We sell retrofit equipment for bottling lines through dealers. Their customers need a rotary pneumatic capping gripper that takes a screw cap, turns it down and lets go.

1. It hangs head down on the customer's lifting slide. It takes caps of 15 to 40 mm and lifts parts up to 1 kg.
2. Customers make rubber pads for each cap (friction about 0.5), fixed by two M4 screws at 10 mm pitch.
3. At 5 bar it must pass 5 N m to a 40 mm cap, and proportionally less to smaller ones. It turns without limit, both ways, at up to 300 rpm.
4. The pads must open at least 10 mm a side, and open or close within 0.15 s. The operator must be able to limit the closing from outside.
5. Air is filtered, 3 to 7 bar, through G1/8 ports. The machine's wired switches, round 4 mm types, must sense open and closed.
6. The machine's servo drives it by an HTD 5M belt, 15 mm wide, from a 30-tooth pulley at gripper speed.
7. It enters the slide plate from behind. The plate is up to 45 mm thick, with a 57 mm pilot bore and four M6 screws on a 76 mm circle.
8. Room: a 105 mm circle and 500 mm of length in any position, belt and air fittings aside. Mass: 4.5 kg at most.
9. It works in a food hall, with splashes and daily wiping but no hosing.
10. Dealers must change worn gripping parts on the slide with hand tools. A belt change must need no realignment.
11. We need 500 a year at a middle price. We are a turning and milling shop working from bar and plate, with no money for casting tools. One fitter assembles them, without shimming or matching parts.

The designer's answer:

**What the grip has to be**

I start at the cap. Three fingers centre a round cap by themselves. To pass 5 N m to a 40 mm cap at friction 0.5, each must press with 5 / (3 × 0.5 × 0.02) = 167 N. A large cap sits ahead of the finger tips, say 35 mm from the pivots, so each finger needs 167 × 0.035 = 5.8 N m. I allow a fifth of the thrust for seals and pins, an estimate still to be tested. That makes 7.3 N m before friction.

**Air that stands still, fingers that don't**

A cylinder could turn with the fingers. It would then need a two-way rotary air joint running at 300 rpm, and the machine's wired switches could not stay on it. So the cylinder stands still and pushes a rod through a hollow, belt-driven spindle. A swivel joins the still piston rod to the turning push rod.

I choose a bought compact cylinder with 40 mm bore, 16 mm through rod, magnet, switch grooves and a stroke adjusting nut. Its thrust is π/4 × (40² − 16²) × 0.5 = 528 N at 5 bar and 739 N at 7 bar.

**A lever that gains as it closes**

A plain 15 mm lever would need 7.3 / 0.015 = 490 N at each finger, about 1,460 N in all. That means at least a 63 mm bore, and about 2 kN on the swivel at 7 bar. On paper, a toggle does it with the 40 mm cylinder. The links are 15 mm between centres and the finger heels lie 15.4 mm from the pivots.

One millimetre before the end of the stroke the links stand at 69° to the axis, and each finger gets 7.7 N m at 5 bar. At the end they stand at 73° and it gets 9.3 N m. After friction that is 6.1 to 7.4 N m. A 32 mm cylinder with a 12 mm rod has only 346 N, and would pass only 3.5 to 4.2 N m to the 40 mm cap.

The links end 17° short of square to the axis, so they never lock. The price is that the grip fades if the air fails. A 1 kg part could then fall on someone, so a bought piloted check valve in the rear port holds the closing air. It has its own G1/8 inlet, and a hand vent to empty the cylinder before jaws or belt are changed. A tube from the front port's line works its pilot. The machine's valve must stay at closing when air or power fails, or it opens the check valve too. How long the trapped air holds the part has to be tested.

A toggle can also fail at the other end. Link and heel together reach 30.4 mm, and wide open they already span 29.6 mm. Another 0.9 mm of pull would straighten them, and the fingers might not close again. The spider that carries the links therefore lands its three arms on pocket floors in the head at the end of the opening stroke. The same pockets turn the spider with the head.

At 7 bar a link carries 246 / cos 73° = 840 N. Its lined bushes, 4 mm bore by 4 mm long, see 53 MPa and are good for 2,240 N. With a small cap held level with the outer pad screw, a pivot pin sees about 1.4 kN, or 56 MPa in double shear. The fingers are milled from 42CrMo4, hardened and nickel plated; bending at the pivot hole is about 115 MPa.

**Thrust through a turning joint**

Two 6300 ball bearings sit side by side in the swivel. One alone may take 850 N along its axis, against 739 N. Piston rod and push rod can't be exactly in line without matching parts, so the outer rings float 0.4 mm a side. An O-ring centres each and keeps it from creeping. The screwed cap seats on the body and leaves 0.1 mm of end play, so the fitter sets nothing.

The spindle runs in two sealed 6005 bearings, 53 mm apart. The rear one is clamped on both rings and takes the thrust both ways. The front one slides, and a wave washer preloads the pair with 90 N, so no outer spacer has to be matched. The belt's working pull is 5 / 0.0239 = 209 N. I allow twice that for tension, which stresses the spindle below 20 MPa. The 42CrMo4 spindle is ground on its journals.

**Getting a belt into the middle**

The pulley sits between cylinder and housing. A turned tube with windows would waste most of a 92 mm bar, so I use four 10 mm stainless standoffs. They stand on a 40 × 63 mm rectangle. The wide gap is 53 mm, just over the pulley's 52 mm flanges, and the belt leaves there. The plate is 80 mm long, which puts the standoff screws beside the 53 mm cylinder, where a key reaches them from behind. Shallow seats at both ends of the standoffs bring the cylinder back into place after a belt change.

The housing's nose is 57 mm to suit the pilot bore and 53 mm long, so it passes the thickest slide plate. The head is 56 mm across and goes through the bore with the fingers shut.

**How it is made**

At 500 a year, bar and plate suit every piece. Housing and bearing ring are turned from 6061 and the plate is milled from it. The swivel is 7075. Head, push rod and the small clamped rings on the spindle are C45. The links are laser cut, then reamed and ground. Round shapes come first and slots after, with grinding only on running and locating seats.

**Assembly and service**

1. The wave washer goes into the housing. The spindle follows from the front with its bushes, front bearing and spacer.
2. Rear bearing, bearing ring, clamp ring, lock nut and pulley go on from behind, then the head from the front.
3. The push rod enters from behind with its swivel.
4. Spider, links and fingers go in from the front as one group, held by one M4 screw and three pivot pins.
5. Standoffs, belt and cylinder close the cage. The adjusting nut, its lock nut and the check valve go on last.

Worn jaws leave the way they came, and no bearing is disturbed. No cable or hose crosses the turning joint.

**Check against the brief**

- 5 N m on a 40 mm cap at 5 bar: not shown yet. I calculate 5.3 to 6.4 N m if pads are squeezed home in the last millimetre, but the lower end passes by only 5% on guessed friction. Smaller caps at the same reach get the same in proportion. Friction is to be tested before release; if seals and pins take more than a fifth, the pad drawing must set large caps at 30 mm, which would give 6.1 N m at a fifth.
- Caps and pads: met for the screws, not shown yet for the pads. Pads made to the cap are to cover 15 to 40 mm, and each finger has two 4.3 mm holes at 10 mm pitch for their screws. Bare rubber would bend ahead of the finger tips, so the pad drawing must add a stiff back, still to be worked out.
- 1 kg: met. The pads hold 3 × 0.5 × 175 = 260 N at 5 bar.
- Endless turning: met. 300 rpm is to be tested on the belt.
- Opening: met for pads that grip 30 to 35 mm from the pivots, with over 11 mm a side at 30 mm and 13.5 mm at 35 mm. The finger tips, at 27 mm, open about 10.7 mm, but each 0.1 mm of stroke lost to play takes 0.3 mm of that. Missed for pads that grip level with the outer screws, which open only about 9 mm, 1 mm too little. The pad drawing we give customers must therefore set the grip 30 to 35 mm from the pivots, for small caps too. That drawing is still to be made, and holds up the release.
- 0.15 s: to be tested with the check valve on, which slows the opening. 9 mm at 100 mm/s takes 0.09 s.
- Closing limit: met. Screwed forward, the rear nut shortens the closing stroke. Nut, belt and fingers are open to hands, so the customer's machine must guard them, which is still to be agreed.
- 7 bar and ports: met, with 739 of 850 N on a swivel bearing, and G1/8 threads. At 3 bar, the check valve's pilot is to be confirmed. The magnet and grooves for the switches are there, but telling open from closed over a 9 mm stroke is to be tested.
- Belt and slide plate: met, by 30 HTD 5M teeth, a 57 mm nose 53 mm long for plates up to 45 mm, and four M6 holes on 76 mm.
- Room: met, about 92 of 105 mm across and 453 of 500 mm long when open, without pads. The check valve, an air fitting, reaches 60 mm from the centre line.
- Mass: met on an estimate of 3.8 kg, against 4.5 kg.
- Splashes: to be tested. The head's slots are open and need food-grade grease, which I would renew every million grips to begin with. The bearings have only their own seals. Blackened steel needs a film of oil, which daily wiping takes off, so only the spacer shut in between the bearings is blackened. Spindle, clamp ring and screws are nickel plated, and the lock nut and its tab washer are stainless. On the spindle the bearing and bush seats are masked, and the pilots and thread are cut smaller, so that their drawn sizes hold after plating.
- Jaw change on the slide and belt change without realignment: met by the layout, with times to be tested.
- No shimming or matching: met only if the lathe keeps all standoffs alike within 0.03 mm. Sorting them into sets would be matching, so if they spread wider, their ends must be ground to one length.
- Price: not costed.

The main weakness is an early grip. With the fingers parallel, a 40 mm cap gets only about 3.6 N m at 5 bar. Each cap size therefore needs its own pads, as the brief allows. The second is the opening stop: if the spider lands before the piston reaches its bumper, swivel and spindle bearings carry up to 739 N of pull. One swivel bearing bears that. If the piston lands first, the pads open less, so the tolerances from cylinder to head must be added up before release.

design.py (build123d, millimetres) builds the pieces and their assembly, and ends with product, the parts list, where each made piece names the folder of its shop programs. Its other words: bodies: what moves as one, the first standing still; joins: how the copies of a body hold; joints: a tree, each at 0 in the pose drawn; flexible: thin and springy; stops: copies that meet at the end of a range; loops: pins that close a linkage; cables: drawn only; order: each copy with the way it comes from, and how far; show: about six seconds of the product at work; stands: false if it is held, hung or bolted down; mounted: what a wall, door or bench holds; part_of: the larger machine; yearly: how many are made in a year; spec: the ratings, loads, sizes and flows of such a product; drives: what moves each axis; tools: tool points with their payload. Part 1 of 2:

FILE: design.py
"""Rotary pneumatic capping gripper: a still cylinder works three toggle fingers through a belt-driven hollow spindle."""

import math

from build123d import *


# ---------------------------------------------------------------- sizes
# Stations (_X) run forward along the centre line from the cylinder's front face.
# Round pieces are built about z, which points toward the fingers.

EDGE = 0.5  # broken edges and lead-ins
LEAD_IN = 0.3  # at the mouths of small holes and forks
RUN = 0.05  # play of a rod in its bushes, before it is chromed
SLIP = 0.03  # play of a pilot in its seat
RELIEF = 3  # width of a thread's relief groove
RELIEF_DROP = 2.3  # how much smaller its diameter is than the thread's
PITCH = {3: 0.5, 4: 0.7, 5: 0.8, 6: 1, 10: 1.5, 14: 1.5, 25: 1.5, 42: 1.5, 52: 1.5}
TAP_DRILL = {3: 2.5, 4: 3.3, 5: 4.2, 6: 5, 14: 12.5}
CLEAR_HOLE = {4: 4.5, 5: 5.5, 6: 6.6}
DRILL_POINT = 140
CENTRE_D = 3  # centre hole for the tailstock

# Compact air cylinder with through rod and stroke adjuster, bought complete
BORE, CYLINDER_STROKE = 40, 9  # an intermediate stroke, as sold by the millimetre; the piston's own bumpers end it both ways
SHUT_STROKE = 1  # the piston's travel forward from here
OPEN_STROKE = CYLINDER_STROKE - SHUT_STROKE
BARREL_L = 70
BARREL_FLATS = 48
LOBE_PITCH, LOBE_D = 40, 13
LOBE_SCREW, LOBE_THREAD_L = 6, 14
SWITCH_PITCH, SWITCH_D, SWITCH_NECK, SWITCH_SUNK = 24, 4, 2.8, 2  # grooves for round 4 mm cylinder switches
PORT_RIB_W, PORT_RIB_TOP = 16, 32
PORT_D, PORT_PITCH = 9.73, 0.907  # G1/8
PORT_FROM_END, PORT_THREAD_L, PORT_THROAT, PORT_ROOM_D = 14, 8, 3, 24
COVER_D, COVER_SUNK, BOSS_D, BOSS_OUT = 42, 3, 28, 4  # the covers and their centring bosses
PISTON_L = 19  # over its bumpers
COVER_L = (BARREL_L - PISTON_L - CYLINDER_STROKE) / 2
PISTON_X = COVER_L - BARREL_L + OPEN_STROKE
ROD_D, ROD_THREAD, ROD_FLATS, ROD_FLATS_L = 16, 14, 14, 7
ROD_REAR_X, ROD_SHOULDER_X = -125, 23
ROD_REAR_THREAD_L, ROD_FRONT_THREAD_L = 35, 23.5
ROD_NUT_AF, ROD_NUT_T = 19, 7
ROD_TURN, ROD_NUT_TURN, ADJUSTER_TURN = 52, 172, 156  # where the flats stand
ADJUSTER_D, ADJUSTER_L = 28, 36
ADJUSTER_AF, ADJUSTER_HEX_L = 22, 14
ADJUSTER_THREAD_L, ADJUSTER_BORE = 18, 17
BUFFER_BORE, BUFFER_T, BUFFER_SPIGOT = 20, 6, 2
ADJUSTER_X = -BARREL_L - BOSS_OUT - SHUT_STROKE - BUFFER_T - ADJUSTER_L

# Piloted check valve with hand vent, bought; it holds the closing air in the cylinder's rear port
VALVE_D, VALVE_RING_L, VALVE_AF, VALVE_H = 16, 18, 13, 28
VALVE_STUD_L, VALVE_BORE = 7, 5
VALVE_ARM_D, VALVE_REACH, VALVE_INLET_AT, VALVE_INLET_BORE = 14, 20, 9, 4
VENT_D, VENT_REACH = 6, 11
PILOT_TUBE_D, PILOT_TUBE_DEEP = 4, 8

# Plate and cage
PLATE_W, PLATE_H, PLATE_T, PLATE_R = 53, 80, 15, 5
PLATE_BORE = 36
PLATE_PILOT_L, PLATE_CBORE_D, PLATE_CBORE_L = 4, 10.5, 6.5
CAGE_L, CAGE_W, CAGE_H = 133, 40, 63
STANDOFF_D = 10
STANDOFF_SEAT_D, STANDOFF_SUNK = 10.05, 2  # the seats locate the plate on the spindle's axis
STANDOFF_L = CAGE_L + 2 * STANDOFF_SUNK  # the four are alike within 0.03
STANDOFF_TAPPED, STANDOFF_DRILLED = 15, 18
CAGE_SCREW, CAGE_CBORE_D, CAGE_GRIP = 5, 9.5, 7.5
SCREW_L = 20  # of the cage and cylinder screws

# Swivel; the rod nut lies on the piston rod's shoulder, and the cap on the nut
SWIVEL_X, SWIVEL_D = ROD_SHOULDER_X + ROD_NUT_T, 50
CAP_HEX_L, CAP_DISC_L, CAP_CHAMFER = 13.5, 12.5, 1.5
CAP_SEAM = CAP_HEX_L + CAP_DISC_L
CAP_THREAD, CAP_SPIGOT_L = 42, 12
CAP_L = CAP_SEAM + CAP_SPIGOT_L
CAP_ROOM_D, CAP_THREAD_L = 29, 22
SWIVEL_BEARING = (10, 17.5, 35, 11)  # 6300: bore, inner ring, outside, width; one alone bears 850 N along its axis
SWIVEL_FLOAT, SWIVEL_END_PLAY = 0.4, 0.1  # the outer rings float so far a side and endwise: only thrust passes from rod to rod
SWIVEL_BORE = SWIVEL_BEARING[2] + 2 * SWIVEL_FLOAT
O_RING_CORD, O_RING_ROOT_D, O_RING_GROOVE_W, O_RING_PITCH = 2, 38.5, 2.6, 7  # an O-ring centres each outer ring and keeps it from creeping
SWIVEL_BODY_L, SWIVEL_LIP_BORE, SWIVEL_LIP_RECESS = 37, 17, 0.6
SPANNER_PITCH, SPANNER_HOLE_D, SPANNER_HOLE_L = 43, 3.2, 5  # for a pin spanner, in the swivel body and the bearing ring
SWIVEL_BEARING_X = SWIVEL_X + CAP_L
COLLAR_D, COLLAR_L = 15, 8
COLLAR_BORE = 10.1
COLLAR_X = SWIVEL_BEARING_X + 2 * SWIVEL_BEARING[3]

# Push rod
PUSH_ROD_D = 12
PUSH_ROD_THREAD, PUSH_ROD_TAIL, PUSH_ROD_TAIL_THREAD_L = 10, 43, 13
PUSH_ROD_CONE = 0.8  # the collar seats on it with its countersink
PUSH_ROD_X = COLLAR_X + COLLAR_L - PUSH_ROD_CONE - PUSH_ROD_TAIL
TOMMY_D, TOMMY_AT, TOMMY_DEEP, TOMMY_TURN = 4, 48, 7, -30  # a bar in this hole holds the rod while its nut and screw are turned
PUSH_BUSH_D, PUSH_BUSH_L = 14, 15
NUT_AF, LOCKING_NUT_T, LOCKING_NUT_HEX = 16, 11.4, 8.4  # ISO 7040 M10

# Housing
HOUSING_X, HOUSING_L = PLATE_T + CAGE_L, 75
FLANGE_D, FLANGE_T, FLANGE_CHAMFER = 92, 22, 1
NOSE_D = 57
MOUNT_PCD, MOUNT_SCREW = 76, 6
AXIS_Z = FLANGE_D / 2

# Spindle bearings: the rear one is clamped on both rings; the front one slides in its seat, and a wave washer preloads the pair
MAIN_BEARING = (25, 32, 47, 12)  # 6005
HOUSING_BORE, REAR_BEARING_DEEP, FRONT_BEARING_DEEP = 41, 9, 1
BEARING_RING_THREAD, BEARING_RING_L, BEARING_RING_BORE, BEARING_RING_RECESS, HOUSING_THREAD_L = 52, 8, 32, 0.6, 7
WAVE_WASHER_OD, WAVE_WASHER_ID, WAVE_WASHER_T, WAVE_WASHER_HIGH = 46.6, 39.2, 0.6, 2.2  # 3.9 high when free; it presses with 90 N
SPACER_L = HOUSING_L - FRONT_BEARING_DEEP - REAR_BEARING_DEEP - 2 * MAIN_BEARING[3]
SPACER_BORE, SHOULDER_D = 25.1, 30
REAR_BEARING_X = HOUSING_X + REAR_BEARING_DEEP
FRONT_BEARING_X = REAR_BEARING_X + MAIN_BEARING[3] + SPACER_L

# Pulley, HTD 5M for a 15 mm belt
PULLEY_X, PULLEY_L, PULLEY_FACE = 108, 21, 17
PULLEY_TEETH, BELT_PITCH, PITCH_LINE = 30, 5, 0.57
PULLEY_D = PULLEY_TEETH * BELT_PITCH / math.pi - 2 * PITCH_LINE
TOOTH_DEEP, TOOTH_GAP = 2.16, 3.05
PULLEY_FLANGE_D = 52
PULLEY_SCREW = 5
PULLEY_BORE, PULLEY_SCREW_L = 20, 10
PULLEY_SCREW_TURNS = (0, -90)

# Ring nut KM5, tab washer MB5 and clamp ring
RING_NUT_D, RING_NUT_FACE_D, RING_NUT_T, RING_NUT_SLOT, RING_NUT_SLOT_DEEP = 38, 32, 7, 5, 2
WASHER_D, WASHER_T, WASHER_TABS, WASHER_TAB_W, WASHER_DISH, WASHER_KEY_R = 42, 1.25, 13, 4.8, 25, 10.5
CLAMP_RING_D, CLAMP_RING_L, CLAMP_RING_RIM = 36, 13, 3.5
CLAMP_RING_X = REAR_BEARING_X - CLAMP_RING_L

# Head
HEAD_GAP = 0.5  # to the housing's nose
HEAD_X, HEAD_D, HEAD_L, HEAD_CHAMFER = HOUSING_X + HOUSING_L + HEAD_GAP, 56, 75, 5.5
HEAD_TURN = 152  # where the first finger stands
EARS_W, EARS_L, NOTCH_R = 26, 19.5, 8
EAR_FLAT = math.sqrt(HEAD_D**2 - EARS_W**2) / 2  # the flat runs out at the ears' sides
SLOT_W, SLOT_L = 12.6, 28.5
SPIGOT_D, SPIGOT_DEEP = 52, 12
CAVITY_D, CAVITY_DEEP, THROAT_D = 32, 28, 17
POCKET_R = 21
HEAD_PCD, HEAD_SCREW, HEAD_SCREW_L, HEAD_SCREW_GRIP, HEAD_CBORE_D = 42, 5, 40, 33, 9  # from the front, sunk in the notches' floors
HEAD_SCREW_TURN = 60  # from the first finger, under which the dowel stands
DOWEL_REAMED, DOWEL_DRILLED, DOWEL_DRILL = 7, 8.5, 3.8
DOWEL_SLOT_L, DOWEL_SLOT_DEEP = 5.5, 7  # a blind radial slot in the spindle: the spigot alone centres the head, and the dowel only clocks it
PIVOT_R, PIVOT_BACK = 17.5, 6
PIVOT_X = HEAD_X + HEAD_L - PIVOT_BACK
PIN_D, PIVOT_PIN_L = 4, 24
PIN_PRESS_D = 3.99  # 4 N7: it grips an h6 pin by 0.016 at most
PIN_SLIP_D, PIN_RUN_D = 4.02, 4.05  # holes that slide over a pin and turn on it
PIN_SCREW, PIN_SCREW_L, PIN_SCREW_SIDE = 3, 4, 9.7

# Spindle
SPINDLE_TURN = 147  # where the first set screw of the pulley stands
SPINDLE_THREAD, SPINDLE_THREAD_L = 25, 17
SPINDLE_BORE, SPINDLE_WAIST_D, SPINDLE_FLANGE_T = 12.5, 24.6, 8
SPINDLE_L = HEAD_X + SPIGOT_DEEP - PULLEY_X
SPINDLE_SHOULDER = FRONT_BEARING_X + MAIN_BEARING[3] - PULLEY_X
SPINDLE_FLAT_R, SPINDLE_FLAT_L = 9.5, 10
KEYWAY_W, KEYWAY_R = 5.2, 10.3

# Fingers: x runs from the pivot to the tip, y outward
FINGERS = 3
FINGER_W, FINGER_L = 12.5, 27
FINGER_OUT, FINGER_IN, FINGER_TIP_R = 3, 5, 1.5
HEEL, HEEL_R = (-15, 3.5), 4
CREASE, CREASE_R = 2.5, 10
FORK_W, FORK_END = 4.2, -9.5
PAD_HOLE_D, PAD_HOLE_FIRST, PAD_HOLE_PITCH = 4.3, 12.5, 10  # for the M4 screws of a gripping pad
FINGER_TILT = 4  # the tips lean inward

# Links and spider
LINK_L, LINK_T, LINK_BUSH_D = 15, 4, 5.5  # at the end of the cylinder's stroke the links are 17 degrees short of dead centre
SPIDER_PIN_R, SPIDER_PIN_AT, SPIDER_L = 8, 21, 25.5
SPIDER_D, SPIDER_ARM_W, SPIDER_ARM_R = 27, 12.4, 3.5
SPIDER_HUB_D, SPIDER_HUB_L, SPIDER_FORK_L = 15, 12, 9.5
SPIDER_SOCKET_L = 8  # the push rod's end seats on its floor
SPIDER_SCREW, SPIDER_SCREW_L, SPIDER_SCREW_GRIP, SPIDER_CBORE_D = 4, 12, 4, 7.5  # from the front, between the links
PUSH_ROD_TAPPED, PUSH_ROD_DRILLED = 11, 13.5

HEEL_AT = Vector(*HEEL).rotate(Axis.Z, -FINGER_TILT) + Vector(PIVOT_X, PIVOT_R)
LINK_ANGLE = math.degrees(math.asin((HEEL_AT.Y - SPIDER_PIN_R) / LINK_L))
SPIDER_PIN_X = HEEL_AT.X - LINK_L * math.cos(math.radians(LINK_ANGLE))
SPIDER_X = SPIDER_PIN_X - SPIDER_PIN_AT
PUSH_ROD_L = round(SPIDER_X + SPIDER_SOCKET_L - PUSH_ROD_X, 1)
POCKET_L = round(HEAD_X + HEAD_L - SPIDER_X - SPIDER_HUB_L + OPEN_STROKE, 1)  # wide open, the spider's arms land on the pockets' floors: no link is pulled in line with its heel
FINGER_TURNS = [HEAD_TURN + k * 360 / FINGERS for k in range(FINGERS)]

UP = (Align.CENTER, Align.CENTER, Align.MIN)
DOWN = (Align.CENTER, Align.CENTER, Align.MAX)


# ---------------------------------------------------------------- shared features

def broken(corners):
    """An outline of (diameter, z) corners, in which a third number chamfers that corner."""
    points = []
    for k, (d, z, *size) in enumerate(corners):
        if not size:
            points.append((d, z))
            continue
        for other in (corners[k - 1], corners[k + 1]):
            way = Vector((other[0] - d) / 2, other[1] - z).normalized() * size[0]
            points.append((d + 2 * way.X, z + way.Y))
    return points


def half_section(outside, inside=None):
    """Half the section of a turned piece. Both outlines are (diameter, z) corners from the rear face to the front face."""
    inside = inside or [(0, outside[0][1]), (0, outside[-1][1])]
    corners = [*outside, *inside[::-1]]
    points = broken([corners[-1][:2], *corners, corners[0][:2]])[1:-1]
    with BuildSketch(Plane.XZ) as section:
        Polygon(*[(d / 2, z) for d, z in points], align=None)
    return section.sketch


def groove(mouth, root, start, width):
    """The section of a groove from the diameter mouth to the diameter root."""
    return half_section([(max(mouth, root), start), (max(mouth, root), start + width)], [(min(mouth, root), start), (min(mouth, root), start + width)])


def relief(thread, start):
    return groove(thread + 1, thread - RELIEF_DROP, start, RELIEF)


def blind_hole(d, deep, drill, drilled):
    """A tapped or reamed hole that runs down from z = 0, with the drill's hole and point beyond it."""
    point = drill / 2 / math.tan(math.radians(DRILL_POINT / 2))
    with BuildPart() as hole:
        revolve(half_section([(drill, -drilled), (drill, -deep), (d, -deep), (d, 0)], [(0, -drilled - point), (0, 0)]), Axis.Z)
    return hole.part


def led_in(d, deep):
    """A plain hole that runs down from z = 0, with a lead-in at its mouth."""
    with BuildPart() as hole:
        revolve(half_section([(d, -deep), (d, -LEAD_IN), (d + 2 * LEAD_IN, 0)]), Axis.Z)
    return hole.part


def flared(width, length):
    """The lead-in along both edges of a slot that opens at z = 0 and runs along +x."""
    with BuildPart() as flare:
        with BuildSketch(Plane.YZ):
            Trapezoid(width + 2 * LEAD_IN, LEAD_IN, 45, rotation=180, align=(Align.CENTER, Align.MIN))
        extrude(amount=length)
    return flare.part


def hexagon(across_flats):
    """A hexagon with a flat toward +x."""
    with BuildSketch() as flat:
        RegularPolygon(across_flats / 2, 6, major_radius=False, rotation=30)
    return flat.sketch


def star(arm_w, reach, corner_r, edge=0):
    """Three arms, the first along +x, with round inside corners; edge chamfers the outer ones."""
    with BuildSketch() as arms:
        with PolarLocations(reach / 2, FINGERS):
            Rectangle(reach, arm_w)
        fillet(arms.vertices().sort_by_distance((0, 0, 0))[:FINGERS], corner_r)
        if edge:
            chamfer(arms.vertices().sort_by_distance((0, 0, 0))[-2 * FINGERS:], edge)
    return arms.sketch


def pin_mouths(radius, z, width):
    """Where the cross holes enter the sides of three arms of that width; z points out of each hole."""
    return [Rot(0, 0, turn - HEAD_TURN) * Pos(radius, width / 2, z) * Rot(-90, 0, 0) for turn in FINGER_TURNS]


def bolt_circle(first_finger=0):
    return PolarLocations(HEAD_PCD / 2, FINGERS, first_finger + HEAD_SCREW_TURN)


# ---------------------------------------------------------------- cylinder, bought

PORTS = (PORT_FROM_END, BARREL_L - PORT_FROM_END)
ROD_L = ROD_SHOULDER_X + ROD_FRONT_THREAD_L - ROD_REAR_X
ROD_SHOULDER = ROD_SHOULDER_X - ROD_REAR_X


def make_barrel():
    """The case with both covers: four lobes, eight switch grooves and, toward +x, the rib for the ports."""
    # Its seals, bushes and circlips are one body with it
    room_at = PORT_FROM_END - PORT_THROAT
    with BuildPart() as barrel:
        with BuildSketch():
            Rectangle(BARREL_FLATS, BARREL_FLATS)
            with GridLocations(LOBE_PITCH, LOBE_PITCH, 2, 2):
                Circle(LOBE_D / 2)
                Circle(TAP_DRILL[LOBE_SCREW] / 2, mode=Mode.SUBTRACT)
            with Locations((PORT_RIB_TOP / 2, 0)):
                RectangleRounded(PORT_RIB_TOP, PORT_RIB_W, EDGE)
            with PolarLocations(BARREL_FLATS / 2 - SWITCH_SUNK, 4):
                with GridLocations(0, SWITCH_PITCH, 1, 2):
                    Rectangle(SWITCH_D, SWITCH_NECK, align=(Align.MIN, Align.CENTER), mode=Mode.SUBTRACT)
                    Circle(SWITCH_D / 2, mode=Mode.SUBTRACT)
        extrude(amount=BARREL_L)
        with Locations(Pos(), Pos(0, 0, BARREL_L) * Rot(180, 0, 0)):
            Cylinder(COVER_D / 2, COVER_SUNK, align=UP, mode=Mode.SUBTRACT)
            with GridLocations(LOBE_PITCH, LOBE_PITCH, 2, 2):
                Cylinder(LOBE_SCREW / 2, LOBE_THREAD_L, align=UP, mode=Mode.SUBTRACT)
        revolve(half_section([(BOSS_D - SLIP, -BOSS_OUT, EDGE), (BOSS_D - SLIP, BARREL_L + BOSS_OUT, EDGE)]), Axis.Z)
        Hole(ROD_D / 2)
        with Locations((0, 0, BARREL_L / 2)):
            Cylinder(BORE / 2, PISTON_L + CYLINDER_STROKE, mode=Mode.SUBTRACT)
            Cylinder(PORT_ROOM_D / 2, BARREL_L - 2 * room_at, mode=Mode.SUBTRACT)
        with Locations(*[Pos(PORT_RIB_TOP, 0, z) * Rot(0, 90, 0) for z in PORTS]):
            Cylinder(PORT_D / 2, PORT_THREAD_L, align=DOWN, mode=Mode.SUBTRACT)
            Cylinder(PORT_THROAT / 2, PORT_RIB_TOP, align=DOWN, mode=Mode.SUBTRACT)
    return barrel.part


def make_piston():
    """The piston on its through rod, from the rod's rear end."""
    # Its seal, magnet and bumpers are one body with it
    with BuildPart() as piston:
        revolve(half_section([(ROD_THREAD, 0, 1), (ROD_THREAD, ROD_REAR_THREAD_L), (ROD_D - RUN, ROD_REAR_THREAD_L, LEAD_IN),
                              (ROD_D - RUN, ROD_SHOULDER, LEAD_IN), (ROD_THREAD, ROD_SHOULDER), (ROD_THREAD, ROD_L, 1)]), Axis.Z)
        with Locations((0, 0, PISTON_X - ROD_REAR_X)):
            Cylinder((BORE - RUN) / 2, PISTON_L, align=UP)
        with Locations((0, 0, ROD_REAR_THREAD_L), (0, 0, ROD_SHOULDER - ROD_FLATS_L)):
            with PolarLocations(ROD_FLATS, 2):
                Box(ROD_FLATS, ROD_D, ROD_FLATS_L, align=UP, mode=Mode.SUBTRACT)
    return piston.part


def make_adjuster():
    corners = 25  # turned over the hexagon's corners
    with BuildPart() as nut:
        revolve(half_section([(corners, 0, 1.4), (corners, ADJUSTER_HEX_L), (ADJUSTER_D, ADJUSTER_HEX_L, 1), (ADJUSTER_D, ADJUSTER_L, 0.3),
                              (BUFFER_BORE, ADJUSTER_L), (BUFFER_BORE, ADJUSTER_L + BUFFER_SPIGOT, 0.3)],
                             [(ROD_THREAD, 0), (ROD_THREAD, ADJUSTER_THREAD_L), (ADJUSTER_BORE, ADJUSTER_THREAD_L), (ADJUSTER_BORE, ADJUSTER_L + BUFFER_SPIGOT, 0.3)]), Axis.Z)
        with BuildSketch():
            Circle(ADJUSTER_D)
            add(hexagon(ADJUSTER_AF), mode=Mode.SUBTRACT)
        extrude(amount=ADJUSTER_HEX_L, mode=Mode.SUBTRACT)
    return nut.part


def make_buffer():
    with BuildPart() as buffer:
        revolve(half_section([(ADJUSTER_D, 0, 0.4), (ADJUSTER_D, BUFFER_T, 0.4)], [(BUFFER_BORE, 0), (BUFFER_BORE, BUFFER_T)]), Axis.Z)
    return buffer.part


VALVE_INLET = Pos(VALVE_REACH, 0, VALVE_INLET_AT) * Rot(0, 90, 0)


def make_check_valve():
    """Its stud runs down from z = 0. The inlet looks toward +x, the vent's button toward -x, and the pilot's tube enters at the top."""
    # Its seals, spring and button are one body with it; the check is drawn open
    with BuildPart() as valve:
        revolve(half_section([(PORT_D, -VALVE_STUD_L, 0.8), (PORT_D, 0), (VALVE_D, 0), (VALVE_D, VALVE_RING_L, EDGE)]), Axis.Z)
        extrude(Pos(0, 0, VALVE_RING_L) * hexagon(VALVE_AF), VALVE_H - VALVE_RING_L)
        with Locations(VALVE_INLET):
            Cylinder(VALVE_ARM_D / 2, VALVE_REACH, align=DOWN)
        with Locations(Pos(0, 0, VALVE_INLET_AT) * Rot(0, -90, 0)):
            Cylinder(VENT_D / 2, VENT_REACH, align=UP)
        with Locations(VALVE_INLET):
            Cylinder(PORT_D / 2, PORT_THREAD_L, align=DOWN, mode=Mode.SUBTRACT)
            Cylinder(VALVE_INLET_BORE / 2, VALVE_REACH, align=DOWN, mode=Mode.SUBTRACT)
        with Locations((0, 0, -VALVE_STUD_L)):
            Cylinder(VALVE_BORE / 2, VALVE_STUD_L + VALVE_INLET_AT + 3, align=UP, mode=Mode.SUBTRACT)
        with Locations((0, 0, VALVE_H)):
            Cylinder(PILOT_TUBE_D / 2, PILOT_TUBE_DEEP, align=DOWN, mode=Mode.SUBTRACT)
    return valve.part


# ---------------------------------------------------------------- plate, cage and housing

def standoff_seat():
    """A flat seat that runs down from z = 0; one countersink leads into it and into the screw's hole."""
    with BuildPart() as seat:
        Cylinder(STANDOFF_SEAT_D / 2, STANDOFF_SUNK, align=DOWN)
        Cone(0, STANDOFF_SEAT_D / 2 + LEAD_IN, STANDOFF_SEAT_D / 2 + LEAD_IN, align=DOWN)
    return seat.part


def make_plate():
    with BuildPart() as plate:
        with BuildSketch():
            RectangleRounded(PLATE_W, PLATE_H, PLATE_R)
        extrude(amount=PLATE_T)
        chamfer(plate.edges().filter_by(Axis.Z, reverse=True), EDGE)
        with Locations((0, 0, PLATE_T)):
            CounterBoreHole(BOSS_D / 2, PLATE_BORE / 2, PLATE_T - PLATE_PILOT_L)
            with GridLocations(LOBE_PITCH, LOBE_PITCH, 2, 2):
                CounterBoreHole(CLEAR_HOLE[LOBE_SCREW] / 2, PLATE_CBORE_D / 2, PLATE_CBORE_L)
            with GridLocations(CAGE_W, CAGE_H, 2, 2):
                add(standoff_seat(), mode=Mode.SUBTRACT)
        with Locations(Rot(180, 0, 0)):
            CounterSinkHole(BOSS_D / 2, BOSS_D / 2 + EDGE, counter_sink_angle=90)
            with GridLocations(CAGE_W, CAGE_H, 2, 2):
                CounterBoreHole(CLEAR_HOLE[CAGE_SCREW] / 2, CAGE_CBORE_D / 2, PLATE_T - STANDOFF_SUNK - CAGE_GRIP)
    return plate.part


STANDOFF_OUTSIDE = [(STANDOFF_D, 0, LEAD_IN), (STANDOFF_D, STANDOFF_L, LEAD_IN)]


def make_standoff():
    with BuildPart() as standoff:
        revolve(half_section(STANDOFF_OUTSIDE), Axis.Z)
        with Locations(Rot(180, 0, 0), Pos(0, 0, STANDOFF_L)):
            add(blind_hole(CAGE_SCREW, STANDOFF_TAPPED, TAP_DRILL[CAGE_SCREW], STANDOFF_DRILLED), mode=Mode.SUBTRACT)
    return standoff.part


HOUSING_OUTSIDE = [(FLANGE_D, 0, FLANGE_CHAMFER), (FLANGE_D, FLANGE_T, FLANGE_CHAMFER), (NOSE_D, FLANGE_T), (NOSE_D, HOUSING_L, LEAD_IN)]
REAR_SHOULDER, FRONT_SHOULDER = REAR_BEARING_DEEP + MAIN_BEARING[3], FRONT_BEARING_X - WAVE_WASHER_HIGH - HOUSING_X
HOUSING_RELIEF = (BEARING_RING_THREAD + 0.5, HOUSING_THREAD_L, RELIEF)
HOUSING_INSIDE = [(BEARING_RING_THREAD, 0, EDGE), (BEARING_RING_THREAD, HOUSING_THREAD_L + RELIEF), (MAIN_BEARING[2], HOUSING_THREAD_L + RELIEF, EDGE),
                  (MAIN_BEARING[2], REAR_SHOULDER), (HOUSING_BORE, REAR_SHOULDER, LEAD_IN),
                  (HOUSING_BORE, FRONT_SHOULDER, LEAD_IN), (MAIN_BEARING[2], FRONT_SHOULDER), (MAIN_BEARING[2], HOUSING_L, 0.8)]


def make_housing():
    with BuildPart() as housing:
        revolve(half_section(HOUSING_OUTSIDE, HOUSING_INSIDE), Axis.Z)
        revolve(groove(MAIN_BEARING[2], *HOUSING_RELIEF), Axis.Z, mode=Mode.SUBTRACT)
        with Locations(Rot(180, 0, 0)):
            with GridLocations(CAGE_W, CAGE_H, 2, 2):
                add(standoff_seat(), mode=Mode.SUBTRACT)
        with Locations((0, 0, FLANGE_T)):
            with GridLocations(CAGE_W, CAGE_H, 2, 2):
                CounterBoreHole(CLEAR_HOLE[CAGE_SCREW] / 2, CAGE_CBORE_D / 2, FLANGE_T - STANDOFF_SUNK - CAGE_GRIP)
            with PolarLocations(MOUNT_PCD / 2, 4):
                Hole(MOUNT_SCREW / 2)  # for the machine's slide
    return housing.part


INNER_SPACER = ([(SHOULDER_D, 0, 0.3), (SHOULDER_D, SPACER_L, 0.3)], [(SPACER_BORE, 0, EDGE), (SPACER_BORE, SPACER_L, EDGE)])
BEARING_RING = ([(BEARING_RING_THREAD, 0, 1), (BEARING_RING_THREAD, BEARING_RING_L, 1)],
                [(BEARING_RING_BORE, 0, EDGE), (BEARING_RING_BORE, BEARING_RING_L - BEARING_RING_RECESS), (HOUSING_BORE, BEARING_RING_L - BEARING_RING_RECESS), (HOUSING_BORE, BEARING_RING_L)])
COLLAR = ([(COLLAR_D, 0, 0.3), (COLLAR_D, COLLAR_L, 0.3)], [(COLLAR_BORE, 0, EDGE), (COLLAR_BORE, COLLAR_L, (PUSH_ROD_D - RUN - COLLAR_BORE) / 2)])
CLAMP_RING = ([(CLAMP_RING_D, 0, EDGE), (CLAMP_RING_D, CLAMP_RING_RIM, EDGE), (SHOULDER_D, CLAMP_RING_RIM), (SHOULDER_D, CLAMP_RING_L, 0.3)],
              [(SPACER_BORE, 0, EDGE), (SPACER_BORE, CLAMP_RING_L, EDGE)])


def make_inner_spacer():
    with BuildPart() as spacer:
        revolve(half_section(*INNER_SPACER), Axis.Z)
    return spacer.part


def make_bearing_ring():
    """It screws into the housing and clamps the rear bearing's outer ring on its shoulder."""
    with BuildPart() as ring:
        revolve(half_section(*BEARING_RING), Axis.Z)
        with Locations(Rot(180, 0, 0)):
            with PolarLocations(SPANNER_PITCH / 2, 2):
                Hole(SPANNER_HOLE_D / 2, SPANNER_HOLE_L)
    return ring.part


def make_clamp_ring():
    with BuildPart() as ring:
        revolve(half_section(*CLAMP_RING), Axis.Z)
    return ring.part


# ---------------------------------------------------------------- swivel and push rod

CAP_CORNERS = 22  # turned over the hexagon's corners
CAP_OUTSIDE = [(CAP_CORNERS, 0, EDGE), (CAP_CORNERS, CAP_HEX_L), (SWIVEL_D, CAP_HEX_L, CAP_CHAMFER), (SWIVEL_D, CAP_SEAM, LEAD_IN), (CAP_THREAD, CAP_SEAM), (CAP_THREAD, CAP_L, 1)]
CAP_INSIDE = [(ROD_THREAD, 0), (ROD_THREAD, CAP_THREAD_L), (CAP_ROOM_D, CAP_THREAD_L), (CAP_ROOM_D, CAP_L, 0.3)]


def make_swivel_cap():
    with BuildPart() as cap:
        revolve(half_section(CAP_OUTSIDE, CAP_INSIDE), Axis.Z)
        revolve(relief(CAP_THREAD, CAP_SEAM), Axis.Z, mode=Mode.SUBTRACT)
        with BuildSketch():
            Circle(SWIVEL_D)
            add(hexagon(ROD_NUT_AF), mode=Mode.SUBTRACT)
        extrude(amount=CAP_HEX_L, mode=Mode.SUBTRACT)
    return cap.part


SWIVEL_LIP_AT = CAP_SPIGOT_L + 2 * SWIVEL_BEARING[3] + SWIVEL_END_PLAY
SWIVEL_RELIEF = (CAP_THREAD + 0.5, CAP_SPIGOT_L, RELIEF)
O_RINGS_AT = [CAP_SPIGOT_L + SWIVEL_BEARING[3] + side * O_RING_PITCH / 2 for side in (-1, 1)]
O_RING_GROOVES = [(O_RING_ROOT_D, z - O_RING_GROOVE_W / 2, O_RING_GROOVE_W) for z in O_RINGS_AT]
SWIVEL_OUTSIDE = [(SWIVEL_D, 0, LEAD_IN), (SWIVEL_D, SWIVEL_BODY_L, EDGE)]
SWIVEL_INSIDE = [(CAP_THREAD, 0, EDGE), (CAP_THREAD, CAP_SPIGOT_L + RELIEF), (SWIVEL_BORE, CAP_SPIGOT_L + RELIEF, EDGE), (SWIVEL_BORE, SWIVEL_LIP_AT),
                 (CAP_ROOM_D, SWIVEL_LIP_AT), (CAP_ROOM_D, SWIVEL_LIP_AT + SWIVEL_LIP_RECESS), (SWIVEL_LIP_BORE, SWIVEL_LIP_AT + SWIVEL_LIP_RECESS), (SWIVEL_LIP_BORE, SWIVEL_BODY_L, EDGE)]


def make_swivel_body():
    with BuildPart() as body:
        revolve(half_section(SWIVEL_OUTSIDE, SWIVEL_INSIDE), Axis.Z)
        for recess in (SWIVEL_RELIEF, *O_RING_GROOVES):
            revolve(groove(SWIVEL_BORE, *recess), Axis.Z, mode=Mode.SUBTRACT)
        with Locations((0, 0, SWIVEL_BODY_L)):
            with PolarLocations(SPANNER_PITCH / 2, 2):
                Hole(SPANNER_HOLE_D / 2, SPANNER_HOLE_L)
    return body.part


def make_collar():
    with BuildPart() as collar:
        revolve(half_section(*COLLAR), Axis.Z)
    return collar.part


PUSH_ROD_OUTSIDE = [(PUSH_ROD_THREAD, 0, 1), (SWIVEL_BEARING[0], PUSH_ROD_TAIL), (PUSH_ROD_D - RUN, PUSH_ROD_TAIL, PUSH_ROD_CONE), (PUSH_ROD_D - RUN, PUSH_ROD_L, 0.8)]


def make_push_rod():
    with BuildPart() as rod:
        revolve(half_section(PUSH_ROD_OUTSIDE), Axis.Z)
        Cone(CENTRE_D / 2, 0, CENTRE_D / 2, align=UP, mode=Mode.SUBTRACT)
        revolve(relief(PUSH_ROD_THREAD, PUSH_ROD_TAIL_THREAD_L), Axis.Z, mode=Mode.SUBTRACT)
        with Locations((0, 0, PUSH_ROD_L)):
            add(blind_hole(SPIDER_SCREW, PUSH_ROD_TAPPED, TAP_DRILL[SPIDER_SCREW], PUSH_ROD_DRILLED), mode=Mode.SUBTRACT)
        with Locations(Pos(PUSH_ROD_D / 2, 0, TOMMY_AT) * Rot(0, 90, 0)):
            Hole(TOMMY_D / 2, TOMMY_DEEP)
    return rod.part


# ---------------------------------------------------------------- spindle and head

SPINDLE_FLANGE_AT = SPINDLE_L - SPINDLE_FLANGE_T
SPINDLE_RELIEF_AT = PULLEY_L + SPINDLE_THREAD_L
WAIST = (REAR_BEARING_X + MAIN_BEARING[3] + 1 - PULLEY_X, FRONT_BEARING_X - 1 - PULLEY_X)
SPINDLE_OUTSIDE = [(PULLEY_BORE - SLIP, 0, EDGE), (PULLEY_BORE - SLIP, PULLEY_L), (SPINDLE_THREAD, PULLEY_L, 1),
                   (MAIN_BEARING[0], WAIST[0]), (SPINDLE_WAIST_D, WAIST[0] + 1), (SPINDLE_WAIST_D, WAIST[1] - 1), (MAIN_BEARING[0], WAIST[1]),
                   (MAIN_BEARING[0], SPINDLE_SHOULDER), (SHOULDER_D, SPINDLE_SHOULDER, 0.3), (SHOULDER_D, SPINDLE_FLANGE_AT),
                   (SPIGOT_D - SLIP, SPINDLE_FLANGE_AT, 0.3), (SPIGOT_D - SLIP, SPINDLE_L, 0.8)]
SPINDLE_INSIDE = [(PUSH_BUSH_D, 0, EDGE), (PUSH_BUSH_D, PUSH_BUSH_L), (SPINDLE_BORE, PUSH_BUSH_L),
                  (SPINDLE_BORE, SPINDLE_L - PUSH_BUSH_L), (PUSH_BUSH_D, SPINDLE_L - PUSH_BUSH_L), (PUSH_BUSH_D, SPINDLE_L, EDGE)]
DOWEL_TURN = HEAD_TURN - SPINDLE_TURN


def make_spindle():
    with BuildPart() as spindle:
        revolve(half_section(SPINDLE_OUTSIDE, SPINDLE_INSIDE), Axis.Z)
        revolve(relief(SPINDLE_THREAD, SPINDLE_RELIEF_AT), Axis.Z, mode=Mode.SUBTRACT)
        with Locations(*[Rot(0, 0, turn) * Pos(SPINDLE_FLAT_R, 0, PULLEY_L / 2) for turn in PULLEY_SCREW_TURNS]):
            Box(PULLEY_BORE, PULLEY_BORE, SPINDLE_FLAT_L, align=(Align.MIN, Align.CENTER, Align.CENTER), mode=Mode.SUBTRACT)
        with BuildSketch(Plane.YZ.offset(-KEYWAY_R)):  # for the key of the tab washer
            with Locations((0, (PULLEY_L + SPINDLE_RELIEF_AT) / 2)):
                SlotCenterToCenter(SPINDLE_THREAD_L, KEYWAY_W, rotation=90)
        extrude(amount=-SPINDLE_THREAD, mode=Mode.SUBTRACT)
        with Locations((0, 0, SPINDLE_L)):
            with bolt_circle(DOWEL_TURN):
                Hole(HEAD_SCREW / 2, SPINDLE_FLANGE_T)
        with BuildSketch(Plane.XY.offset(SPINDLE_L)):  # for the head's dowel
            with PolarLocations(HEAD_PCD / 2, 1, DOWEL_TURN):
                SlotOverall(DOWEL_SLOT_L, PIN_RUN_D)
        extrude(amount=-DOWEL_SLOT_DEEP, mode=Mode.SUBTRACT)
        chamfer(spindle.edges(Select.LAST).group_by(Axis.Z)[-1], LEAD_IN)
    return spindle.part


HEAD_OUTSIDE = [(HEAD_D, 0, LEAD_IN), (HEAD_D, HEAD_L, HEAD_CHAMFER)]
HEAD_INSIDE = [(SPIGOT_D, 0, EDGE), (SPIGOT_D, SPIGOT_DEEP), (CAVITY_D, SPIGOT_DEEP, EDGE), (CAVITY_D, CAVITY_DEEP), (THROAT_D, CAVITY_DEEP), (THROAT_D, HEAD_L, EDGE)]


def make_head():
    with BuildPart() as head:
        revolve(half_section(HEAD_OUTSIDE, HEAD_INSIDE), Axis.Z)
        front = Plane.XY.offset(HEAD_L)
        with BuildSketch(front):  # notches between the pairs of ears
            Circle(HEAD_D)
            add(star(EARS_W, EAR_FLAT, NOTCH_R, EDGE), mode=Mode.SUBTRACT)
        extrude(amount=-EARS_L, mode=Mode.SUBTRACT)
        with BuildSketch(front):  # the fingers' slots, each with a flat across its mouth
            with PolarLocations(0, FINGERS):
                side = [(0, SLOT_W / 2), (EAR_FLAT - EDGE, SLOT_W / 2), (EAR_FLAT, SLOT_W / 2 + EDGE), (EAR_FLAT, HEAD_D / 2), (HEAD_D, HEAD_D / 2)]
                Polygon(*[(x, -y) for x, y in side], *side[::-1], align=None)
        extrude(amount=-SLOT_L, mode=Mode.SUBTRACT)
        with BuildSketch(front):  # the slots run on inside, where they guide the spider, shut in its pins and end its way back
            with PolarLocations(POCKET_R / 2, FINGERS):
                SlotOverall(POCKET_R, SLOT_W)
        extrude(amount=-POCKET_L, mode=Mode.SUBTRACT)
        with Locations(*pin_mouths(PIVOT_R, HEAD_L - PIVOT_BACK, EARS_W)):
            add(led_in(PIN_SLIP_D, EARS_W), mode=Mode.SUBTRACT)
        with Locations(front):
            with PolarLocations(0, FINGERS):
                add(flared(SLOT_W, HEAD_D / 2), mode=Mode.SUBTRACT)
                with Locations((PIVOT_R, PIN_SCREW_SIDE)):
                    Hole(PIN_SCREW / 2, PIVOT_BACK)
            with bolt_circle():
                CounterBoreHole(CLEAR_HOLE[HEAD_SCREW] / 2, HEAD_CBORE_D / 2, HEAD_L - SPIGOT_DEEP - HEAD_SCREW_GRIP)
        with Locations(Pos(HEAD_PCD / 2, 0, SPIGOT_DEEP) * Rot(180, 0, 0)):
            add(blind_hole(PIN_PRESS_D, DOWEL_REAMED, DOWEL_DRILL, DOWEL_DRILLED), mode=Mode.SUBTRACT)
    return head.part


# ---------------------------------------------------------------- spider, links and fingers

SPIDER_OUTSIDE = [(SPIDER_HUB_D, 0, LEAD_IN), (SPIDER_HUB_D, SPIDER_HUB_L), (SPIDER_D, SPIDER_HUB_L, 1), (SPIDER_D, SPIDER_L, 1)]
SPIDER_SEAT = SPIDER_SOCKET_L + SPIDER_SCREW_GRIP
SPIDER_INSIDE = [(PUSH_ROD_D, 0, LEAD_IN), (PUSH_ROD_D, SPIDER_SOCKET_L), (CLEAR_HOLE[SPIDER_SCREW], SPIDER_SOCKET_L),
                 (CLEAR_HOLE[SPIDER_SCREW], SPIDER_SEAT), (SPIDER_CBORE_D, SPIDER_SEAT), (SPIDER_CBORE_D, SPIDER_L, LEAD_IN)]


def make_spider():
    with BuildPart() as spider:
        revolve(half_section(SPIDER_OUTSIDE, SPIDER_INSIDE), Axis.Z)
        with BuildSketch():
            Circle(SPIDER_D)
            add(star(SPIDER_ARM_W, SPIDER_D, SPIDER_ARM_R), mode=Mode.SUBTRACT)
        extrude(amount=SPIDER_L, mode=Mode.SUBTRACT)
        with Locations((0, 0, SPIDER_L)):
            with PolarLocations(SPIDER_D / 2, FINGERS):
                Box(SPIDER_D, FORK_W, SPIDER_FORK_L, align=DOWN, mode=Mode.SUBTRACT)
            with PolarLocations(0, FINGERS):
                add(flared(FORK_W, SPIDER_D / 2), mode=Mode.SUBTRACT)
        with Locations(*pin_mouths(SPIDER_PIN_R, SPIDER_PIN_AT, SPIDER_ARM_W)):
            add(led_in(PIN_PRESS_D, SPIDER_ARM_W), mode=Mode.SUBTRACT)
    return spider.part


def make_link():
    with BuildPart() as link:
        with BuildSketch():
            SlotCenterPoint((LINK_L / 2, 0), (0, 0), 2 * HEEL_R)
        extrude(amount=LINK_T / 2, both=True)
        with Locations((0, 0, LINK_T / 2), (LINK_L, 0, LINK_T / 2)):
            add(led_in(LINK_BUSH_D, LINK_T), mode=Mode.SUBTRACT)
    return link.part


def finger_outline():
    """The finger from the side: a straight jaw, a boss round the pivot, and the heel set outward behind it."""
    heel, crease = Vector(*HEEL), Vector(CREASE, FINGER_OUT)

    def touch(centre, radius, angle):
        return centre + Vector(radius, 0).rotate(Axis.Z, angle)

    back = math.degrees(math.atan2((crease - heel).Y, (crease - heel).X) + math.acos(HEEL_R / (crease - heel).length))
    belly = math.degrees(math.atan2(heel.Y, heel.X) + math.acos((FINGER_IN - HEEL_R) / heel.length))
    with BuildSketch() as side:
        with BuildLine():
            Polyline((0, -FINGER_IN), (FINGER_L, -FINGER_IN), (FINGER_L, FINGER_OUT), crease, touch(heel, HEEL_R, back))
            ThreePointArc(touch(heel, HEEL_R, back), touch(heel, HEEL_R, 180), touch(heel, HEEL_R, belly))
            Line(touch(heel, HEEL_R, belly), touch(Vector(), FINGER_IN, belly))
            RadiusArc(touch(Vector(), FINGER_IN, belly), (0, -FINGER_IN), -FINGER_IN)
        make_face()
        fillet(side.vertices().sort_by_distance(crease)[0], CREASE_R)
        fillet(side.vertices().sort_by_distance((FINGER_L, FINGER_OUT, 0))[0], FINGER_TIP_R)
    return side.sketch


PAD_HOLES = (PAD_HOLE_FIRST, PAD_HOLE_FIRST + PAD_HOLE_PITCH)


def make_finger():
    with BuildPart() as finger:
        extrude(finger_outline(), FINGER_W / 2, both=True)
        Hole(PIN_RUN_D / 2)
        with Locations(HEEL):
            Hole(PIN_PRESS_D / 2)
        chamfer(finger.faces().filter_by(Axis.Z).edges(), LEAD_IN)
        with Locations((FORK_END, 0, 0)):
            Box(FINGER_L, FINGER_L, FORK_W, align=(Align.MAX, Align.CENTER, Align.CENTER), mode=Mode.SUBTRACT)
        with Locations(*[Pos(x, FINGER_OUT) * Rot(-90, 0, 0) for x in PAD_HOLES]):
            Hole(PAD_HOLE_D / 2)
    return finger.part


# ---------------------------------------------------------------- bought parts

def make_cap_screw(d, length):
    """ISO 4762."""
    head_d, key = {4: (7, 3), 5: (8.5, 4), 6: (10, 5)}[d]
    with BuildPart() as screw:
        revolve(half_section([(d, -length, 0.6), (d, 0), (head_d, 0), (head_d, d, 0.4)]), Axis.Z)
        extrude(Pos(0, 0, d) * hexagon(key), -0.55 * d, mode=Mode.SUBTRACT)
    return screw.part


def make_set_screw(d, length):
    """ISO 4026."""
    with BuildPart() as screw:
        revolve(half_section([(d, -length, 0.12 * d), (d, 0)]), Axis.Z)
        extrude(hexagon(d / 2), -0.39 * length, mode=Mode.SUBTRACT)
    return screw.part


def make_nut(d, across_flats, height, collar=0):
    """A hexagon nut; a collar holds a nylon insert."""
    corners = across_flats / math.cos(math.radians(30)) + 0.1
    rise = (corners - across_flats + 0.4) / 2 * math.tan(math.radians(30))
    with BuildPart() as nut:
        revolve(half_section([(across_flats - 0.4, 0), (corners, rise), (corners, height - rise), (across_flats - 0.4, height)], [(d, 0), (d, height)]), Axis.Z)
        extrude(hexagon(across_flats), height, mode=Mode.INTERSECT)
        if collar:
            revolve(half_section([(across_flats - 1, height), (across_flats - 1, height + collar, 1)], [(d, height), (d, height + collar)]), Axis.Z)
    return nut.part


def make_pivot_pin():
    """ISO 8734, about its middle."""
    with BuildPart() as pin:
        revolve(half_section([(PIN_D, -PIVOT_PIN_L / 2, LEAD_IN), (PIN_D, PIVOT_PIN_L / 2, LEAD_IN)]), Axis.Z)
    return pin.part


def make_inner_ring(bore, ring, outside, width):
    with BuildPart() as inner:
        revolve(half_section([(ring, 0), (ring, width)], [(bore, 0, EDGE), (bore, width, EDGE)]), Axis.Z)
    return inner.part


def make_outer_ring(bore, ring, outside, width):
    # The balls, their cage and the two seals are one body with this ring
    lip, gap = outside - (ring - bore), ring + 0.2
    with BuildPart() as outer:
        revolve(half_section([(outside, 0, EDGE), (outside, width, EDGE)], [(lip, 0), (lip, 0.3), (gap, 0.3), (gap, width - 0.3), (lip, width - 0.3), (lip, width)]), Axis.Z)
    return outer.part


def make_bush(bore, outside, length):
    # Sold slit and oversize for an H7 seat; drawn closed, at its pressed-in size
    with BuildPart() as bush:
        revolve(half_section([(outside, 0, 0.3), (outside, length, 0.3)], [(bore, 0, 0.2), (bore, length, 0.2)]), Axis.Z)
    return bush.part


def make_o_ring(bore, cord):
    with BuildPart() as ring:
        Torus((bore + cord) / 2, cord / 2)
    return ring.part


def make_wave_washer():
    """Three waves, at its working height."""
    rise = (WAVE_WASHER_HIGH - WAVE_WASHER_T) / 2
    turns = [math.radians(a) for a in range(0, 360, 10)]
    rims = [Edge.make_spline([(d / 2 * math.cos(a), d / 2 * math.sin(a), rise + rise * math.cos(3 * a)) for a in turns], periodic=True) for d in (WAVE_WASHER_ID, WAVE_WASHER_OD)]
    with BuildPart() as washer:
        extrude(Face.make_surface_from_curves(*rims), amount=WAVE_WASHER_T, dir=(0, 0, 1))
    return washer.part


def make_pulley():
    rim = (PULLEY_L - PULLEY_FACE) / 2
    with BuildPart() as pulley:
        revolve(half_section([(PULLEY_FLANGE_D, 0), (PULLEY_FLANGE_D, rim / 2), (PULLEY_D, rim), (PULLEY_D, PULLEY_L - rim), (PULLEY_FLANGE_D, PULLEY_L - rim / 2), (PULLEY_FLANGE_D, PULLEY_L)],
                             [(PULLEY_BORE, 0, EDGE), (PULLEY_BORE, PULLEY_L, EDGE)]), Axis.Z)
        with BuildSketch(Plane.XY.offset(rim)):
            with PolarLocations(PULLEY_D / 2, PULLEY_TEETH):
                SlotOverall(2 * TOOTH_DEEP, TOOTH_GAP)
        extrude(amount=PULLEY_FACE, mode=Mode.SUBTRACT)
        with Locations(*[Pos(0, 0, PULLEY_L / 2) * Rot(0, 0, turn) * Rot(0, 90, 0) for turn in PULLEY_SCREW_TURNS]):
            Cylinder(PULLEY_SCREW / 2, PULLEY_D, align=UP, mode=Mode.SUBTRACT)
    return pulley.part


def make_ring_nut():
    """KM5; its coned face looks toward the washer."""
    cone = (RING_NUT_D - RING_NUT_FACE_D) / 2 * math.tan(math.radians(30))
    with BuildPart() as nut:
        revolve(half_section([(RING_NUT_D, 0, 0.8), (RING_NUT_D, RING_NUT_T - cone), (RING_NUT_FACE_D, RING_NUT_T)], [(SPINDLE_THREAD, 0), (SPINDLE_THREAD, RING_NUT_T)]), Axis.Z)
        with PolarLocations(RING_NUT_D / 2, 4):
            Box(2 * RING_NUT_SLOT_DEEP, RING_NUT_SLOT, RING_NUT_T, align=UP, mode=Mode.SUBTRACT)
    return nut.part


def make_tab_washer():
    """MB5; toward -x lie its key and the tab that is bent into a slot of the nut."""
    dish = (WASHER_D - RING_NUT_FACE_D) / 2 * math.tan(math.radians(WASHER_DISH))
    slot_floor = RING_NUT_D / 2 - RING_NUT_SLOT_DEEP
    with BuildPart() as washer:
        revolve(half_section([(RING_NUT_FACE_D, 0), (WASHER_D, -dish), (WASHER_D, WASHER_T - dish), (RING_NUT_FACE_D, WASHER_T)], [(2 * WASHER_KEY_R, 0), (2 * WASHER_KEY_R, WASHER_T)]), Axis.Z)
        with BuildSketch():
            Circle(RING_NUT_FACE_D / 2 + EDGE)
            with Locations(*PolarLocations(RING_NUT_D / 2, WASHER_TABS, 180).local_locations[1:]):
                Rectangle(WASHER_D - RING_NUT_FACE_D, WASHER_TAB_W)
            Circle(SPACER_BORE / 2, mode=Mode.SUBTRACT)
            with Locations((-WASHER_KEY_R, 0)):
                Rectangle(slot_floor - WASHER_KEY_R, WASHER_TAB_W, align=(Align.MAX, Align.CENTER))
        extrude(amount=RING_NUT_T, both=True, mode=Mode.INTERSECT)
        with Locations((-slot_floor, 0, EDGE)):
            Box(WASHER_T, WASHER_TAB_W, RING_NUT_T / 2 + EDGE, align=(Align.MAX, Align.CENTER, Align.MAX))
    return washer.part


# Dowel pins of the linkage and the head
HARDENED_DOWEL_PIN_D = PIN_D  # diameter, h6
HARDENED_DOWEL_PIN_L = 12  # length over all
HARDENED_DOWEL_PIN_C = 0.63  # length of the lead chamfer, 15 degrees

def make_hardened_dowel_pin_pin():
    with BuildPart() as pin:
        with Locations((0, 0, HARDENED_DOWEL_PIN_C)):
            Cylinder(HARDENED_DOWEL_PIN_D / 2, HARDENED_DOWEL_PIN_L - HARDENED_DOWEL_PIN_C, align=(Align.CENTER, Align.CENTER, Align.MIN))
        fillet(pin.edges().sort_by(Axis.Z)[-1], 0.08 * HARDENED_DOWEL_PIN_D)  # the end that is struck
        Cone(HARDENED_DOWEL_PIN_D / 2 - HARDENED_DOWEL_PIN_C * math.tan(math.radians(15)), HARDENED_DOWEL_PIN_D / 2, HARDENED_DOWEL_PIN_C, align=(Align.CENTER, Align.CENTER, Align.MIN))  # the lead
    return pin.part


# ---------------------------------------------------------------- places

def at(x, turn=0):
    """On the centre line at station x, the piece's z forward and its x turned from +y toward +z."""
    return Location(Plane((x, 0, AXIS_Z), x_dir=(0, 1, 0), z_dir=(1, 0, 0))) * Rot(0, 0, turn)


def facing_back(x, turn=0):
    return at(x, turn) * Rot(180, 0, 0)


def in_slot(turn, x, radius):
    """In the middle plane of a finger's slot: x forward, y outward, z along the pins."""
    return Pos(0, 0, AXIS_Z) * Rot(turn, 0, 0) * Pos(x, radius)


def grid(w, h):
    return [Pos(a * w / 2, b * h / 2) for a in (-1, 1) for b in (-1, 1)]


PORT_PLACES = [at(-BARREL_L) * Pos(PORT_RIB_TOP, 0, z) * Rot(0, 90, 0) for z in PORTS]
PIVOTS = [in_slot(turn, PIVOT_X, PIVOT_R) for turn in FINGER_TURNS]
HEELS = [in_slot(turn, HEEL_AT.X, HEEL_AT.Y) for turn in FINGER_TURNS]
KNEES = [in_slot(turn, SPIDER_PIN_X, SPIDER_PIN_R) for turn in FINGER_TURNS]
LINKS = [place * Rot(0, 0, LINK_ANGLE) for place in KNEES]
PULLEY_SCREWS = [at(PULLEY_X + PULLEY_L / 2, SPINDLE_TURN + turn) * Rot(0, 90, 0) for turn in PULLEY_SCREW_TURNS]
SWIVEL_BEARINGS = (SWIVEL_BEARING_X, SWIVEL_BEARING_X + SWIVEL_BEARING[3])
MAIN_BEARINGS = (REAR_BEARING_X, FRONT_BEARING_X)
SPINDLE_END_X = PULLEY_X + SPINDLE_L
DOWEL_MIDDLE = Pos(0, 0, -HARDENED_DOWEL_PIN_L / 2)

if __name__ == "__main__":
    standoff, finger, link = make_standoff(), make_finger(), make_link()
    cage_screw, barrel_screw, head_screw = make_cap_screw(CAGE_SCREW, SCREW_L), make_cap_screw(LOBE_SCREW, SCREW_L), make_cap_screw(HEAD_SCREW, HEAD_SCREW_L)
    pulley_screw, pin_screw = make_set_screw(PULLEY_SCREW, PULLEY_SCREW_L), make_set_screw(PIN_SCREW, PIN_SCREW_L)
    pivot_pin, dowel, rod_nut = make_pivot_pin(), make_hardened_dowel_pin_pin(), make_nut(ROD_THREAD, ROD_NUT_AF, ROD_NUT_T)
    push_bush, link_bush = make_bush(PUSH_ROD_D, PUSH_BUSH_D, PUSH_BUSH_L), make_bush(PIN_D + SLIP, LINK_BUSH_D, LINK_T)
    main_inner, main_outer = make_inner_ring(*MAIN_BEARING), make_outer_ring(*MAIN_BEARING)
    swivel_inner, swivel_outer, o_ring = make_inner_ring(*SWIVEL_BEARING), make_outer_ring(*SWIVEL_BEARING), make_o_ring(SWIVEL_BEARING[2], O_RING_CORD)
    assembly = Compound(children=[
        at(HOUSING_X) * make_housing(),  # Housing-1
        *[at(x) * main_outer for x in MAIN_BEARINGS],  # Spindle bearing outer ring
        at(FRONT_BEARING_X - WAVE_WASHER_HIGH) * make_wave_washer(),  # Wave washer-1
        at(REAR_BEARING_X - BEARING_RING_L) * make_bearing_ring(),  # Bearing ring-1
        *[at(PLATE_T - STANDOFF_SUNK) * place * standoff for place in grid(CAGE_W, CAGE_H)],  # Standoff
        *[at(HOUSING_X + STANDOFF_SUNK + CAGE_GRIP) * place * cage_screw for place in grid(CAGE_W, CAGE_H)],  # Cage screw
        *[facing_back(PLATE_T - STANDOFF_SUNK - CAGE_GRIP) * place * cage_screw for place in grid(CAGE_W, CAGE_H)],  # Cage screw
        at(0) * make_plate(),  # Plate-1
        *[at(PLATE_T - PLATE_CBORE_L) * place * barrel_screw for place in grid(LOBE_PITCH, LOBE_PITCH)],  # Cylinder screw
        at(-BARREL_L) * make_barrel(),  # Cylinder barrel-1
        at(ROD_REAR_X, ROD_TURN) * make_piston(),  # Piston-1
        at(ADJUSTER_X, ADJUSTER_TURN) * make_adjuster(),  # Adjusting nut-1
        at(ADJUSTER_X + ADJUSTER_L) * make_buffer(),  # Adjuster buffer-1
        PORT_PLACES[0] * make_check_valve(),  # Check valve-1
        at(ADJUSTER_X - ROD_NUT_T, ADJUSTER_TURN) * rod_nut,  # Rod nut-1
        at(ROD_SHOULDER_X, ROD_NUT_TURN) * rod_nut,  # Rod nut-2
        at(SWIVEL_X, ROD_NUT_TURN) * make_swivel_cap(),  # Swivel cap-1
        at(SWIVEL_X + CAP_SEAM) * make_swivel_body(),  # Swivel body-1
        *[at(SWIVEL_X + CAP_SEAM + z) * o_ring for z in O_RINGS_AT],  # Swivel O-ring
        *[at(x) * swivel_outer for x in SWIVEL_BEARINGS],  # Swivel bearing outer ring
        *[at(x) * swivel_inner for x in SWIVEL_BEARINGS],  # Swivel bearing inner ring
        facing_back(SWIVEL_BEARING_X) * make_nut(PUSH_ROD_THREAD, NUT_AF, LOCKING_NUT_HEX, LOCKING_NUT_T - LOCKING_NUT_HEX),  # Swivel nut-1
        at(COLLAR_X) * make_collar(),  # Collar-1
        at(PUSH_ROD_X, TOMMY_TURN) * make_push_rod(),  # Push rod-1
        at(SPIDER_X, HEAD_TURN) * make_spider(),  # Spider-1
        at(SPIDER_X + SPIDER_SEAT) * make_cap_screw(SPIDER_SCREW, SPIDER_SCREW_L),  # Spider screw-1
        *[place * DOWEL_MIDDLE * dowel for place in KNEES],  # Spider pin
        *[place * link for place in LINKS],  # Link
        *[place * Pos(eye, 0, -LINK_T / 2) * link_bush for place in LINKS for eye in (0, LINK_L)],  # Link bush
        *[place * DOWEL_MIDDLE * dowel for place in HEELS],  # Heel pin
        *[place * Rot(0, 0, -FINGER_TILT) * finger for place in PIVOTS],  # Finger
        *[place * pivot_pin for place in PIVOTS],  # Pivot pin
        *[at(PIVOT_X + PIN_D / 2 + PIN_SCREW_L, turn) * Pos(PIVOT_R, PIN_SCREW_SIDE) * pin_screw for turn in FINGER_TURNS],  # Pivot set screw
        at(HEAD_X, HEAD_TURN) * make_head(),  # Head-1
        *[at(SPINDLE_END_X + HEAD_SCREW_GRIP, turn + HEAD_SCREW_TURN) * Pos(HEAD_PCD / 2, 0) * head_screw for turn in FINGER_TURNS],  # Head screw
        at(SPINDLE_END_X, HEAD_TURN) * Pos(HEAD_PCD / 2, 0) * DOWEL_MIDDLE * dowel,  # Head dowel-1
        at(PULLEY_X, SPINDLE_TURN) * make_spindle(),  # Spindle-1
